We keep getting asked by small hotels, guesthouses and gift shops for a proper desk bell: the kind that stands on the counter and that you tap on top to call someone. They want an old-fashioned piece with flowers on it, something that feels like real metalwork, and no batteries. It lives indoors, stands loose on the counter and gets a wipe with a dry cloth. Think 5,000 a year, made in batches of a few hundred.

It has to fit our gift box, so no more than 110 mm across and 85 mm high, and under 500 g so that the parcel stays in the cheap band. A light tap should ring it, also for someone with weak fingers: pushing the button down slowly shouldn't take more than 2 N. It should come back up by itself, and if somebody keeps a finger on it the note must still ring out.

People won't be gentle. Count on 100 rings a day for ten years, with a firm slap of about 50 N now and then, and somebody leaning a hand on it with 200 N. I'd like it to cost us no more than €20 to make, with the tooling spread over the first year's bells. How you make it and who makes it is up to you.

---

**What the tap has to do**

The note must survive a finger that stays down. So the hand may throw the striker but must never press it against the gong. The striker has to cover the last bit by its own momentum, then fall back.

The other cases are 365,000 rings in ten years (100 × 365 × 10), slaps of 50 N, and a 200 N lean. The lean must go into the counter without passing through the striker's pivot.

**Throwing the clapper**

A vertical rod under the button pushes the short tail of a clapper, which swings its head outward against the inside of the gong. I could link rod and clapper with a pin. Then the head would move only as far as the finger takes it, and a held button would either damp the gong or never reach it. So the rod just rests on the tail, and the clapper is free to fly on.

The pivot is 6.5 mm to the side of the rod. A stroke of 3.5 mm turns the clapper by 2 × atan(1.75/6.5) = 30°. At the striking point, 31 mm along the arm, that is about 16 mm of travel. With the pivot 10 mm from the rod it would be only 20° and 11 mm. The tail's flat is level at half stroke, so it tilts only 15° each way and pushes the rod sideways as little as possible.

The button stops after 30° and the gong is met at 32°. Those last 2° leave about 1 mm between head and gong while the button is held.

**Returning without a spring**

A spring would be one more piece to buy and fit. The clapper's weight can do the work if its head hangs outside the pivot. The head, 17 mm across, weighs about 0.21 N and hangs 8.1 mm beyond the pivot at rest. The rod bears 8.1 mm on the other side, so the lift is about 0.2 N. Rod and button weigh 0.09 N. That margin is modest, so the rod is greased.

At the end of a slow press the head is 20 mm out and the rod's lever has shrunk to 5.4 mm: 0.21 × 20 / 5.4 = 0.8 N at the finger.

**Holding the gong by its crown**

The gong must touch nothing but its mounting, and the crown is where it moves least. A centre column from a floor plate is the obvious support. But a 2 mm brass floor inside the ring adds about 120 g (π × 4.75² × 0.2 cm × 8.4 g/cm³). With a column of about the legs' weight on it the bell would pass 500 g, and the column would stand where the rod and tail work.

Instead, two legs rise from an open ring, front and rear, and meet in a crown under the gong. The clapper swings to the right, between them. The ring is 100 mm across and 15.8 mm high. The gong is 78 mm across, and its mouth hangs 8.7 mm above the ring to let the sound out.

The legs could be a separate bridge screwed to the ring, but that adds joints that can buzz and work to pay for. Ring, legs, crown and the two jaws for the pivot are one casting. The legs are about 7.4 mm wide and 5 mm thick near the crown, where the struck gong rocks them, and thin to about 4 mm at the ring.

**Stops that take the hand**

A turned guide passes through the gong and screws into the crown with an M6 thread. Its 13 mm collar clamps the gong, and its 3.2 mm bore guides the 3 mm rod over 20.5 mm. The rod's head stops against its lower end, and the button lands on its collar. A lean therefore goes through the guide and the gong's clamped middle into crown, legs and ring. At 200 N each leg carries about 140 N along its length, or 4 MPa over 7.4 × 5 mm, while the ring keeps the legs' feet from spreading.

The button is as wide as the collar, so that no push lands outside the seat. With a 19 mm disc over a 7.2 mm neck, a lean on the disc's edge would put 200 N × 6.1 mm on the rod's 2.4 mm thread root. That is about 900 MPa, and the rod would bend.

Near full stroke the head moves between five and six times as far as the rod, so the stroke can't be left to feel. Three turned lengths fix it: the rod from shoulder to point (29.6), less the depth of the button's hole (5.6), less the guide (20.5), leaves 3.5 mm. The rod's plain point seats on the floor of the hole, so the thread is tight at exactly that length.

**Making flowers at 5,000 a year**

A pressed gong needs matched steel dies for dome and relief, a heavy charge on the first 5,000 bells. A sand-casting pattern costs far less and gives a thick wall with crisp relief. Bell bronze would ring longer but costs more, so gong, base and clapper are cast brass. For the clapper that is CC754S, which yields at about 80 MPa. A firm slap puts an estimated 90 MPa on the base and 108 MPa on the gong, so these two are high-tensile CC765S, which costs more but yields at about 170 MPa from sand.

Casting shapes the ornament. The flowers and leaves rise along the mould's draw, so that no flank is undercut, and they flatten toward the rim, where the band is nearly vertical. The ring's 54 ribs and beads lie on a sloping face. The gong's seat, hole and mouth are turned, as are the ring's foot and the crown's seat. The mouth gets a 2.5 mm round inside, which is where the head strikes.

The clapper is cast lying on its side; only the tail's flat, the hub's faces and the pivot hole are machined. Its head stays rough. Guide and button are turned from C360 brass, and the rod from free-cutting steel, zinc plated. Gong, base, guide and button get an antique brass finish under lacquer, enough for a dry cloth.

The one bought part is the pivot, a 3 × 12 mm slotted spring pin to ISO 8752. It holds itself in plain drilled holes.

**Putting it together**

1. Lift the clapper between the jaws from below and drive in the pin, slot downward, away from the side that carries the clapper.
2. Lay the gong on the crown.
3. On the bench, hold the greased rod by the flats on its head, slip the guide over it and screw on the button with threadlocker.
4. Pass this unit through the gong and screw the guide into the crown, also with threadlocker. The rod's 4.5 mm head passes the M6 thread.
5. Try light and firm taps before the threadlocker cures.

**Check against the brief**

- **Size:** met, 100 mm across (110 allowed) and 73.5 mm high with the button up (85 allowed).
- **Mass:** met, about 415 g against 500 g.
- **Slow press, 2 N:** met, 0.8 N at the end of the stroke, where it is heaviest.
- **Returns by itself:** not shown yet. With 0.2 N of lift against 0.09 N of weight, 0.11 N is left for friction and the drag of the grease in the long bore. That drag has to be measured, with fresh and with aged grease. If it takes up the margin, the rod needs a thinner lubricant or the head more weight. A dry, rough rod may stick.
- **Rings with the finger down:** to be tested. The gap is about 1 mm as drawn, but I estimate a scatter of 0.7 mm each way from machining alone. The clapper's rough head adds to that, and a bell left with 0.3 mm or less may thud.
- **Rings at a light tap:** to be tested, since bells at the wide end of that scatter may miss. The cure is to file the top of the guide's collar, or the rod's point on a bell that thuds. That handwork is the price of having no adjuster.
- **200 N lean:** met, also if it all lands on the button's edge. Button and collar are both 13 mm across, so nothing overhangs to bend the rod. The 200 N × 6.5 mm then twist the two legs, at under 20 MPa.
- **50 N slaps and ten years of use:** to be tested. I estimate 76 MPa in the legs, 90 MPa where leg meets jaw and 108 MPa at the gong's rim, against a yield of about 170 MPa for CC765S. That leaves 170 / 108 = 1.6 times at the rim, the weakest spot, but says little about ten years of blows. First samples need a life test with firm slaps, and the note of this brass has to be tried. Wear isn't worked out either: what the tail, rod or button loses shifts the head's gap five to six times as much. So the test must run to 365,000 rings with the gap measured, and if it drifts too far, the worn faces must be made harder or larger.
- **€20:** not costed. Sand patterns, brass instead of bronze, the one-piece base, the missing spring and the bought pin all serve it. The dearer high-tensile brass of gong and base works against it. Before release we need quotes for castings, turning, finish and assembly, the filing included, plus the tooling divided by 5,000.
- **5,000 a year in batches:** met by the choice of patterns and bar turning, which suit lots of a few hundred.

design.py (build123d, millimetres) builds the pieces and their assembly, and ends with product, the parts list, where each made piece names the folder of its shop programs. Its other words: bodies: what moves as one, the first standing still; joins: how the copies of a body hold; joints: a tree, each at 0 in the pose drawn; holds_by: the pair that keeps a setting, or hand, or load; flexible: thin and springy; stops: copies that meet at the end of a range; followers: pushed along until they touch; order: each copy with the way it comes from, and how far; show: about six seconds of the product at work; yearly: how many are made in a year; spec: the ratings, loads, sizes and flows of such a product.

FILE: design.py
"""Desk bell of cast brass: a floral gong on a beaded ring, struck from inside by a clapper that its weight returns."""

from math import acos, atan, atan2, cos, degrees, hypot, radians, sin

from build123d import *


DRAFT, EDGE = 2, 0.2

# Base ring; points are (radius, height)
FOOT_R, FOOT_H, FOOT_CHAMFER = 50, 1.2, 0.4
SKIRT_MID, SKIRT_TOP = (49, 2.9), (47.7, 4.5)
RIB_LOW, RIB_HIGH = (47.6, 5.6), (39.8, 14)
LIP_ROOT, LIP_OUT, LIP_IN, LIP_UNDER = (37.8, 14), (37.8, 15.2), (35.4, 15.8), (35.3, 13)
RING_INSIDE = [(37.7, 11.7), (46, 2.5), (47.5, 0)]
RIBS, GROOVE_W, GROOVE_DEPTH, RIB_ROUND = 54, 2.4, 0.6, 2.2
BEAD_UP, BEAD_D, BEAD_H = 4.8, 4.4, 0.8
SOCKET_D, SOCKET_DEPTH = 5.6, 0.45

# Arch: two legs, the crown and the jaws
SEAT_Z, CROWN_Z, CROWN_R = 50.5, 43, 6.5
LEG_FOOT_W, LEG_W, LEG_FLARE_Z = 14, 9.2, 19
LEG_TOP_W = 7  # the legs narrow by their draft only and deepen toward the crown, where the struck gong rocks them
LEG_OUTSIDE = [LIP_IN, (21, 33), (5, 49)]  # lean enough for the drill's chuck to come near the jaws
LEG_INSIDE, LEG_ROOT = [(4, CROWN_Z), (18, 29), (32, 13.8)], (42.5, 7)  # the leg runs on under the ring at full thickness
PIVOT_X, PIVOT_Z = 6.5, 39
JAW_R, JAW_GAP, JAW_SPAN, JAW_ROOT_X, JAW_TOP_Z = 3.5, 6, 12, 1.5, 46.5

# Gong; the band is an arc between two angles
MOUTH_Z, RIM_R, RIM_TOP = 24.5, 39, (38, 30.5)
BAND_CENTRE, BAND_R, BAND_FROM, BAND_TO = (15.5, 27), 21, 12, 60
CAP_EDGE, CAP_MID = (25.2, 45.7), (18.5, 48.8)
BOSS_FOOT, BOSS_MID, BOSS_TOP = (10.5, 51), (8.9, 52.6), (6.8, 53.5)
MOUTH_R, GONG_WALL, CAP_INSIDE_MID, GONG_HOLE_D = 35.3, 2.9, (17, 46.4), 6.2
RECESS_R, RECESS_Z = 7.5, 49  # spot-faced up to the seat
STRIKE_R = 2.5  # the turned round inside the mouth, which the clapper strikes

# Relief of the gong; points are (degrees round from the front, mm up the band)
REPEATS = 4
FLOWER, EYE_D, EYE_H, PETAL_W, PETAL_H = (32, 9), 4.6, 1.4, 4.2, 0.8
PETAL_TIPS = [(32.5, 17.3), (47.5, 15), (50, 8.5), (48.5, 1.6), (34, 0.6), (22, 0.7), (15, 6.7), (18, 15.2)]
PETAL_SHAPE = [(0.12, 0.3), (0.42, 0.9), (0.72, 0.8), (1, 0.1)]  # shares of length and width
FOLIAGE = {  # one edge, the other edge, ribs, height
    "stem": ([(21, 15.1), (12, 15.9), (1, 15.1), (-11, 12.9)], [(21, 13.7), (12, 14.2), (2, 13.4), (-10, 11.5)], 1, 0.8),
    "shoot": ([(-12, 11.4), (-20, 9.4), (-28, 7.5)], [(-11, 10.2), (-19, 8.1), (-27, 6.3)], 1, 0.55),
    "tendril": ([(35, 15.2), (42, 16.3), (49, 16.7)], [(35, 14.2), (42, 15.2), (49, 15.7)], 1, 0.4),
    "trumpet": ([(-13.5, 14.5), (-21, 15.6), (-29, 15.7), (-40, 17)], [(-16.5, 10.6), (-20, 10), (-23.5, 9.2), (-27.5, 8.4)], 4, 0.65),
    "trumpet lip": ([(-42, 16.8), (-37.5, 14.4), (-34, 11), (-28.5, 8.4)], [(-40, 17.2), (-34, 15), (-31, 11.6), (-26, 9)], 1, 0.7),
    "trumpet cup": ([(-6, 13.6), (-11, 13.4), (-17, 13.7), (-21, 12.7)], [(-6, 12.2), (-11, 11.2), (-16.5, 10.4), (-21, 10.8)], 2, 1),
    "bell": ([(-0.5, 14), (-4, 10.5), (-4.5, 6), (2, 2.4), (11, 0.7)], [(4, 14), (5.5, 11.3), (9.5, 8.5), (11.5, 4.8), (14, 1.6)], 4, 0.6),
    "bell cup": ([(0.5, 15.6), (-2.5, 12), (-1.5, 8.4)], [(4.5, 15.6), (4, 11.8), (1.5, 8.4)], 2, 1.1),
    "broad leaf": ([(-7, 12.3), (-14.5, 9.7), (-20.5, 5.6), (-20.5, 0.8)], [(-4, 11.8), (-8.5, 8.4), (-10.5, 3.3), (-17.5, 0.5)], 3, 0.7),
    "narrow leaf": ([(-20, 9.2), (-26.5, 6.3), (-31, 3.3), (-32, 1.1)], [(-18.5, 8.3), (-22, 5.6), (-25.5, 1.9), (-29.5, 0.6)], 2, 0.7),
    "curled leaf": ([(-24, 8), (-30, 8.1), (-37, 8.2), (-40.5, 5.8)], [(-24, 6.7), (-29.5, 5.5), (-35, 5), (-39, 4.7)], 2, 0.7),
    "blade": ([(-28, 5.9), (-35, 4.4), (-42, 2.4)], [(-28, 4.8), (-33.5, 2.4), (-41.5, 1.4)], 1, 0.5),
}
LEAF_RISE = [(0, -0.3), (0.12, 0.6), (0.3, 0.95), (0.5, 1), (0.7, 0.95), (0.88, 0.6), (1, -0.3)]  # shares of length and height
VEIN, LEAF_EDGE, LEAF_ROOT = 0.5, -0.15, -0.6
FADE = 32  # below this angle of the band the relief flattens, so that it leaves the sand

# Guide, rod and button
COLLAR_D, COLLAR_H, STROKE = 13, 10, 3.5
SHANK_D, SHANK_PITCH, SHANK_THREAD, SHANK_CHAMFER, BORE_D = 6, 1, 8.5, 0.6, 3.2  # ISO M6
ROD_D, ROD_PITCH, ROD_THREAD = 3, 0.5, 10  # ISO M3
ROD_HEAD_D, ROD_HEAD_H, ROD_DOME_R, ROD_FLATS = 4.5, 2, 5, 3.5
POINT_D, POINT_L = 2.3, 2  # a dog point, which passes the tap's lead and seats on the floor of the button's hole
BUTTON_D, BUTTON_H = COLLAR_D, 6.5  # as wide as the collar, so that no push lands outside the seat
TAP_DEPTH, DRILL_DEPTH = 4.8, 5.6

# Clapper; it hangs at HANG degrees, the rod swings it by twice TILT, and it meets the gong after STRIKE
HANG, REACH, HEAD_D, HEAD_END_D, HEAD_DOME, HEAD_ROUND = 17.5, 32.5, 17, 16, 0.5, 1.5
HEAD_H, HEAD_CONE, STRIKE = 11, 3, 32
ARM_W, ARM_T, TAIL_L, TAIL_H, TAIL_T, FLAT_FROM = 6.5, 4.5, 10, 4.5, 4.5, 3
KNUCKLE_D, KNUCKLE_W, KNUCKLE_HOLE_D = 7, 5.5, 3.2

# Pivot pin: slotted spring pin ISO 8752, driven into both jaws
PIN_D, PIN_L, PIN_WALL, PIN_CHAMFER, PIN_SLOT = 3, 12, 0.6, 0.6, 0.36

SHANK_L = BOSS_TOP[1] - CROWN_Z
BUTTON_Z = BOSS_TOP[1] + COLLAR_H + STROKE
ROD_L = BUTTON_Z + DRILL_DEPTH - CROWN_Z
# The tail's flat is level at half stroke, so that it hardly pushes the rod sideways
TILT = degrees(atan(STROKE / 2 / PIVOT_X))
THROW = 2 * TILT
TAIL_TOP = (CROWN_Z - ROD_HEAD_H + ROD_DOME_R - PIVOT_Z) * cos(radians(TILT)) - PIVOT_X * sin(radians(TILT)) - ROD_DOME_R
ON_FLOOR = (Align.CENTER, Align.CENTER, Align.MIN)


def dome(d, h):
    """A spherical cap that stands on z = 0."""
    with BuildPart() as cap:
        with BuildSketch(Plane.XZ):
            with BuildLine():
                TangentArc((0, h), (d / 2, 0), tangent=(1, 0))
                Polyline((d / 2, 0), (0, 0), (0, h))
            make_face()
        revolve(axis=Axis.Z)
    return cap.part


def band(angle, out=0):
    """(radius, height) on the gong's band."""
    return BAND_CENTRE[0] + (BAND_R + out) * cos(radians(angle)), BAND_CENTRE[1] + (BAND_R + out) * sin(radians(angle))


def on_band(spot):
    """The plane that touches the band at a point of the relief."""
    angle = BAND_FROM + degrees(spot.Y / BAND_R)
    r, z = band(angle)
    return Plane(Rot(Z=spot.X) * Pos(0, -r, z) * Rot(X=90 - angle))


def raised(point, height):
    """The point of the relief over a point of the plan. It rises along the mould's draw, so that no flank is undercut."""
    angle = degrees(acos((hypot(point.X, point.Y) - BAND_CENTRE[0]) / BAND_R))
    return Vector(point.X, point.Y, band(angle)[1] + height / sin(radians(max(angle, FADE) if height > 0 else angle)))


def leaf(one_edge, other_edge, ribs, height):
    """A ribbed leaf, lofted between two edges."""
    edges = [Edge.make_spline([Vector(p) for p in e], parameters=list(range(len(e)))) for e in (one_edge, other_edge)]
    sections = []
    for along, rise in LEAF_RISE:
        start, end = (on_band(e @ along).origin for e in edges)
        crest, vein = height * rise, height * (rise - VEIN * max(rise, 0.2))
        heights = [LEAF_EDGE, *[crest, vein] * (ribs - 1), crest, LEAF_EDGE]
        points = [raised(start + (end - start) * k / (2 * ribs), h) for k, h in enumerate(heights)]
        with BuildLine() as section:
            for p, q, r in zip(points[::2], points[1::2], points[2::2]):
                Bezier(p, 2 * q - (p + r) / 2, r)
            Polyline(points[-1], raised((start + end) / 2, LEAF_ROOT), points[0])
        sections.append(Wire(section.edges()))
    return Solid.make_loft(sections)


def petal(tip):
    """A grooved petal from the flower's eye to its tip."""
    mm_per_degree = radians(band((BAND_FROM + BAND_TO) / 2)[0])
    run = Vector(tip) - Vector(FLOWER)
    square = Vector(-run.Y, run.X * mm_per_degree).normalized() * PETAL_W / 2
    across = Vector(square.X / mm_per_degree, square.Y)
    edges = [[Vector(FLOWER) + run * t + across * w * side for t, w in PETAL_SHAPE] for side in (1, -1)]
    return leaf(*edges, 2, PETAL_H)


def eye():
    """The flower's centre: a ball that runs out downward with draft."""
    ground, r = on_band(Vector(FLOWER)), EYE_D / 2
    with BuildPart() as drop:
        with BuildSketch(Plane.XZ):
            with BuildLine():
                ball = CenterArc((0, 0), r, 90, 2 * DRAFT - 90)
                skirt = PolarLine(ball @ 1, r, direction=ball % 1)
                Polyline(skirt @ 1, (0, (skirt @ 1).Y), ball @ 0)
            make_face()
        revolve(axis=Axis.Z)
    return split(Pos(ground.offset(EYE_H - r).origin) * drop.part, ground.offset(LEAF_ROOT))


def make_gong():
    spray = eye().fuse(*(petal(tip) for tip in PETAL_TIPS), *(leaf(*row) for row in FOLIAGE.values()))
    with BuildPart() as gong:
        with BuildSketch(Plane.XZ) as wall:
            with BuildLine():
                Polyline(band(BAND_FROM, -GONG_WALL), (MOUTH_R, MOUTH_Z), (RIM_R, MOUTH_Z), RIM_TOP, band(BAND_FROM))
                RadiusArc(band(BAND_FROM), band(BAND_TO), -BAND_R)
                Polyline(band(BAND_TO), (CAP_EDGE[0], band(BAND_TO)[1]), CAP_EDGE)
                ThreePointArc(CAP_EDGE, CAP_MID, BOSS_FOOT)
                ThreePointArc(BOSS_FOOT, BOSS_MID, BOSS_TOP)
                Polyline(BOSS_TOP, (GONG_HOLE_D / 2, BOSS_TOP[1]), (GONG_HOLE_D / 2, SEAT_Z), (RECESS_R, SEAT_Z), (RECESS_R, RECESS_Z))
                ThreePointArc((RECESS_R, RECESS_Z), CAP_INSIDE_MID, band(BAND_TO, -GONG_WALL))
                RadiusArc(band(BAND_TO, -GONG_WALL), band(BAND_FROM, -GONG_WALL), BAND_R - GONG_WALL)
            make_face()
            fillet(wall.vertices().group_by(Axis.Y)[0].sort_by(Axis.X)[0], STRIKE_R)
            chamfer(wall.vertices().sort_by(Axis.X)[-1], EDGE)
        revolve(axis=Axis.Z)
        # A star flower and its spray, repeated round the band
        with PolarLocations(0, REPEATS):
            add(spray)
    return gong.part


def legs():
    """Front and rear leg: a strip of a dome, flared where it meets the ring."""
    with BuildPart() as arch:
        with BuildSketch(Plane.XZ):
            with BuildLine():
                ThreePointArc(*LEG_OUTSIDE)
                Line(LEG_OUTSIDE[-1], LEG_INSIDE[0])
                ThreePointArc(*LEG_INSIDE)
                Polyline(LEG_INSIDE[-1], LEG_ROOT, (LIP_ROOT[0] - 1, LIP_ROOT[1]), LEG_OUTSIDE[0])
            make_face()
        revolve(axis=Axis.Z)
        with BuildSketch(Plane.XZ):
            with BuildLine():
                side = Line((LEG_TOP_W / 2, SEAT_Z), (LEG_W / 2, LEG_FLARE_Z))
                flare = TangentArc(side @ 1, (LEG_FOOT_W / 2, LEG_OUTSIDE[0][1]), tangent=side % 1)
                Polyline(flare @ 1, (LEG_FOOT_W / 2 + 1, 0), (0, 0), (0, SEAT_Z), side @ 0)
            make_face()
            mirror(about=Plane.YZ)
        extrude(amount=FOOT_R, both=True, mode=Mode.INTERSECT)
    return arch.part


def jaw_block():
    """The lug under the crown that is slotted into two jaws; it has draft both ways."""
    with BuildPart() as block:
        with BuildSketch(Plane.XZ):
            with BuildLine():
                nose = CenterArc((PIVOT_X, PIVOT_Z), JAW_R, -140, 140 + DRAFT)
                Polyline(nose @ 1, (PIVOT_X + 1, JAW_TOP_Z), (JAW_ROOT_X, JAW_TOP_Z), (JAW_ROOT_X, CROWN_Z + 0.5), nose @ 0)
            make_face()
        extrude(amount=JAW_SPAN, both=True)
        with BuildSketch(Plane.XY.offset(PIVOT_Z)):
            Rectangle(4 * PIVOT_X, JAW_SPAN)
        extrude(amount=SEAT_Z - PIVOT_Z, both=True, taper=DRAFT, mode=Mode.INTERSECT)
    return block.part


def make_base():
    slope = Vector(RIB_HIGH) - Vector(RIB_LOW)
    rib = Pos(0, -RIB_LOW[0], RIB_LOW[1]) * Rot(X=degrees(atan2(slope.Y, -slope.X)))
    bead = Rot(Z=180 / RIBS) * rib * Pos(0, BEAD_UP, -SOCKET_DEPTH)
    socket = bead * Cone(BEAD_D / 2, SOCKET_D - BEAD_D / 2, 2 * SOCKET_DEPTH, align=ON_FLOOR)
    with BuildPart() as groove:
        with BuildSketch(rib * Pos(Y=slope.length / 2) * Rot(X=90)):
            with BuildLine():
                flank = RadiusArc((0, -GROOVE_DEPTH), (GROOVE_W / 2, 0.1), RIB_ROUND)
                Polyline(flank @ 1, (GROOVE_W / 2, GROOVE_DEPTH), (0, GROOVE_DEPTH))
                mirror(about=Plane.YZ)
            make_face()
        extrude(amount=slope.length / 2 + 1, both=True)
    with BuildPart() as base:
        with BuildSketch(Plane.XZ):
            with BuildLine():
                Polyline(SKIRT_TOP, RIB_LOW, RIB_HIGH, LIP_ROOT, LIP_OUT, LIP_IN, LIP_UNDER, *RING_INSIDE,
                         (FOOT_R - FOOT_CHAMFER, 0), (FOOT_R, FOOT_CHAMFER), (FOOT_R, FOOT_H))
                ThreePointArc((FOOT_R, FOOT_H), SKIRT_MID, SKIRT_TOP)
            make_face()
        revolve(axis=Axis.Z)
        # Rounded ribs, each with a bead in a socket
        with PolarLocations(0, RIBS):
            add(groove.part, mode=Mode.SUBTRACT)
            add(socket, mode=Mode.SUBTRACT)
            add(bead * dome(BEAD_D, BEAD_H))
        # Arch with the crown, tapped for the guide
        add(legs())
        with BuildSketch(Plane.XY.offset(CROWN_Z)):
            Circle(CROWN_R)
        extrude(amount=SEAT_Z - CROWN_Z, taper=DRAFT)
        add(jaw_block())
        with Locations((0, 0, SEAT_Z)):
            Hole(SHANK_D / 2, SEAT_Z - CROWN_Z)
        # Slot for the clapper, and one hole through both jaws for its pin
        with Locations((PIVOT_X, 0, PIVOT_Z)):
            Box(2 * PIVOT_X, JAW_GAP, 2 * (CROWN_Z - PIVOT_Z), mode=Mode.SUBTRACT)
            Cylinder(PIN_D / 2, JAW_SPAN + 1, rotation=(90, 0, 0), mode=Mode.SUBTRACT)
    return base.part


def make_clapper():
    """As at half stroke; its pivot is the z axis, its parting plane z = 0."""
    lean = HANG + TILT
    with BuildPart() as clapper:
        # Tail, knuckle and arm
        with BuildSketch(Pos(Y=TAIL_TOP + EDGE)):
            Rectangle(TAIL_L, TAIL_H, align=Align.MAX)
        extrude(amount=TAIL_T / 2, both=True, taper=DRAFT)
        with BuildSketch():
            Circle(KNUCKLE_D / 2)
        extrude(amount=KNUCKLE_W / 2, both=True, taper=DRAFT)
        with BuildSketch(Rot(Z=lean)):
            Rectangle(ARM_W, REACH - HEAD_H / 2, align=(Align.CENTER, Align.MAX))
        extrude(amount=ARM_T / 2, both=True, taper=DRAFT)
        Hole(KNUCKLE_HOLE_D / 2)
        # The flat on which the rod bears
        with Locations((-FLAT_FROM, TAIL_TOP)):
            Box(TAIL_L, KNUCKLE_D, 2 * KNUCKLE_W, align=(Align.MAX, Align.MIN, Align.CENTER), mode=Mode.SUBTRACT)
        # Head
        with BuildSketch(Rot(Z=lean)) as head:
            with BuildLine():
                end = TangentArc((0, -REACH - HEAD_DOME), (HEAD_END_D / 2, -REACH), tangent=(1, 0))
                flank = ThreePointArc(end @ 1, (HEAD_D / 2, HEAD_H / 2 - REACH), (HEAD_END_D / 2, HEAD_H - REACH))
                Polyline(flank @ 1, (0, HEAD_H + HEAD_CONE - REACH), end @ 0)
            make_face()
            fillet(head.vertices().sort_by(Axis.X)[-2:], HEAD_ROUND)
        revolve(axis=Axis((0, 0, 0), Vector(0, 1).rotate(Axis.Z, lean)))
    return clapper.part


def make_guide():
    """z = 0 is the face under the collar."""
    with BuildPart() as guide:
        Cylinder(COLLAR_D / 2, COLLAR_H, align=ON_FLOOR)
        chamfer(guide.edges().filter_by(GeomType.CIRCLE), EDGE)
        with Locations((0, 0, -SHANK_L)):
            Cylinder(SHANK_D / 2, SHANK_L, align=ON_FLOOR)
        chamfer(guide.edges().sort_by(Axis.Z)[0], SHANK_CHAMFER)
        Hole(BORE_D / 2)
    return guide.part


def make_rod():
    """z = 0 is the shoulder of the head, which stops against the guide."""
    with BuildPart() as rod:
        # Domed head, with two flats to hold it by
        with Locations((0, 0, ROD_DOME_R - ROD_HEAD_H)):
            Sphere(ROD_DOME_R)
        Cylinder(ROD_HEAD_D / 2, 2 * ROD_HEAD_H, align=(Align.CENTER, Align.CENTER, Align.MAX), mode=Mode.INTERSECT)
        Box(2 * ROD_HEAD_D, ROD_FLATS, 4 * ROD_HEAD_H, mode=Mode.INTERSECT)
        # Shank and dog point
        Cylinder(ROD_D / 2, ROD_L - POINT_L, align=ON_FLOOR)
        chamfer(rod.edges().sort_by(Axis.Z)[-1], (ROD_D - POINT_D) / 2)
        Cylinder(POINT_D / 2, ROD_L, align=ON_FLOOR)
    return rod.part


def make_button():
    """z = 0 is the underside, which stops on the guide."""
    with BuildPart() as button:
        Cylinder(BUTTON_D / 2, BUTTON_H, align=ON_FLOOR)
        chamfer(button.edges().filter_by(GeomType.CIRCLE), EDGE)
        Cylinder(ROD_D / 2, TAP_DEPTH, align=ON_FLOOR, mode=Mode.SUBTRACT)
        Cylinder((ROD_D - ROD_PITCH) / 2, DRILL_DEPTH, align=ON_FLOOR, mode=Mode.SUBTRACT)
    return button.part


def make_pivot_pin():
    """Along z, about its middle; the slot faces -y."""
    with BuildPart() as pin:
        Cylinder(PIN_D / 2, PIN_L)
        chamfer(pin.edges().filter_by(GeomType.CIRCLE), PIN_CHAMFER, PIN_WALL / 2)
        Hole(PIN_D / 2 - PIN_WALL)
        with Locations((0, -PIN_D / 2)):
            Box(PIN_SLOT, PIN_D, PIN_L, mode=Mode.SUBTRACT)
    return pin.part


if __name__ == "__main__":
    assembly = Compound(children=[
        Location() * make_base(),  # Base-1
        Location() * make_gong(),  # Gong-1
        Location((0, 0, BOSS_TOP[1])) * make_guide(),  # Guide-1
        Location((0, 0, CROWN_Z)) * make_rod(),  # Rod-1
        Location((0, 0, BUTTON_Z)) * make_button(),  # Button-1
        Location((PIVOT_X, 0, PIVOT_Z), (90, 0, -TILT)) * make_clapper(),  # Clapper-1
        Location((PIVOT_X, 0, PIVOT_Z), (90, 0, 0)) * make_pivot_pin(),  # Pivot pin-1
    ])

ANTIQUE_BRASS = "#8a6b45 brass"  # dark in the hollows and bright on the high spots
product = {
    "name": "Desk bell",
    "yearly": 5000,
    "pieces": {
        "Base": {"folder": "base", "material": "brass CC765S", "finish": ANTIQUE_BRASS,
                 "threads": [{"male": False, "d": SHANK_D, "pitch": SHANK_PITCH, "from": [0, 0, SEAT_Z], "to": [0, 0, CROWN_Z]}]},
        "Gong": {"folder": "gong", "material": "brass CC765S", "finish": ANTIQUE_BRASS},
        "Guide": {"folder": "guide", "material": "brass C360", "finish": ANTIQUE_BRASS,
                  "threads": [{"male": True, "d": SHANK_D, "pitch": SHANK_PITCH, "from": [0, 0, -SHANK_L], "to": [0, 0, SHANK_THREAD - SHANK_L]}]},
        "Rod": {"folder": "rod", "material": "free-cutting steel 11SMnPb30", "finish": "zinc steel",
                "threads": [{"male": True, "d": ROD_D, "pitch": ROD_PITCH, "from": [0, 0, ROD_L - POINT_L], "to": [0, 0, ROD_L - ROD_THREAD]}]},
        "Button": {"folder": "button", "material": "brass C360", "finish": ANTIQUE_BRASS,
                   "threads": [{"male": False, "d": ROD_D, "pitch": ROD_PITCH, "from": [0, 0, 0], "to": [0, 0, TAP_DEPTH]}]},
        "Clapper": {"folder": "clapper", "material": "brass CC754S", "finish": "#8c7a38 brass"},
        "Pivot pin": {"bought": "slotted spring pin ISO 8752 3 x 12, heavy duty, 6.32 kN", "material": "spring steel", "finish": "oiled spring steel", "grams": 0.4, "flexible": True},
    },
    "bodies": {"frame": ["Base-1", "Gong-1", "Guide-1", "Pivot pin-1"], "plunger": ["Rod-1", "Button-1"], "clapper": ["Clapper-1"]},
    "joins": [
        ["Pivot pin-1", "Base-1", "press"],
        ["Guide-1", "Base-1", "glue"],  # screwed tight on the gong, with threadlocker
        ["Button-1", "Rod-1", "glue"],  # screwed tight on the rod's point, which fixes the stroke, with threadlocker
    ],
    # The button stops with the head just short of the gong; the clapper flies on, strikes, and its weight lifts the button again.
    "joints": [
        # A finger holds it down; at rest the clapper's tail holds it up against its stop, and it is free to turn
        {"name": "press", "type": "slide", "on": "frame", "moves": "plunger", "at": [0, 0, BUTTON_Z], "axis": [0, 0, -1], "range": [0, STROKE], "holds_by": "hand"},
        {"name": "swing", "type": "hinge", "on": "frame", "moves": "clapper", "at": [PIVOT_X, 0, PIVOT_Z], "axis": [0, -1, 0], "range": [0, STRIKE]},
    ],
    "stops": [
        {"joint": "press", "at": 0, "between": ["Rod-1", "Guide-1"]},
        {"joint": "press", "at": STROKE, "between": ["Button-1", "Guide-1"]},
        {"joint": "swing", "at": STRIKE, "between": ["Clapper-1", "Gong-1"]},
    ],
    "followers": [{"joint": "swing", "between": ["Clapper-1", "Rod-1"], "toward": -1}],

    "order": [
        {"put": ["Base-1"]},
        {"put": ["Clapper-1"], "from": [0, 0, -1], "travel": 45},
        {"put": ["Pivot pin-1"], "from": [0, -1, 0], "travel": 20},
        {"put": ["Gong-1"], "from": [0, 0, 1], "travel": 30},
        # On the bench the greased rod is held in a vice by its flats, and the button is screwed home
        {"group": "push", "steps": [{"put": ["Rod-1"]}, {"put": ["Guide-1"], "from": [0, 0, 1], "travel": 32}, {"put": ["Button-1"], "from": [0, 0, 1], "travel": 7}]},
        {"put": ["@push"], "from": [0, 0, 1], "travel": 15},  # screwed in by the guide's collar, with soft-jawed pliers
    ],
    "show": 2 * [
        {"move": {"press": STROKE}, "seconds": 1},
        {"move": {"swing": STRIKE}, "seconds": 0.2},
        {"move": {"swing": THROW}, "seconds": 0.3},
        {"move": {"press": 0, "swing": 0}, "seconds": 1.5},
    ],
    "spec": {
        "size": [2 * FOOT_R, 2 * FOOT_R, BUTTON_Z + BUTTON_H], "grams": 415,
        "work": [{"drive": "press", "by": "finger", "out": "swing", "travel": THROW}],
        "loads": [{"on": "Button-1", "newtons": 200, "way": [0, 0, -1]}],  # a hand's full force
    },
}
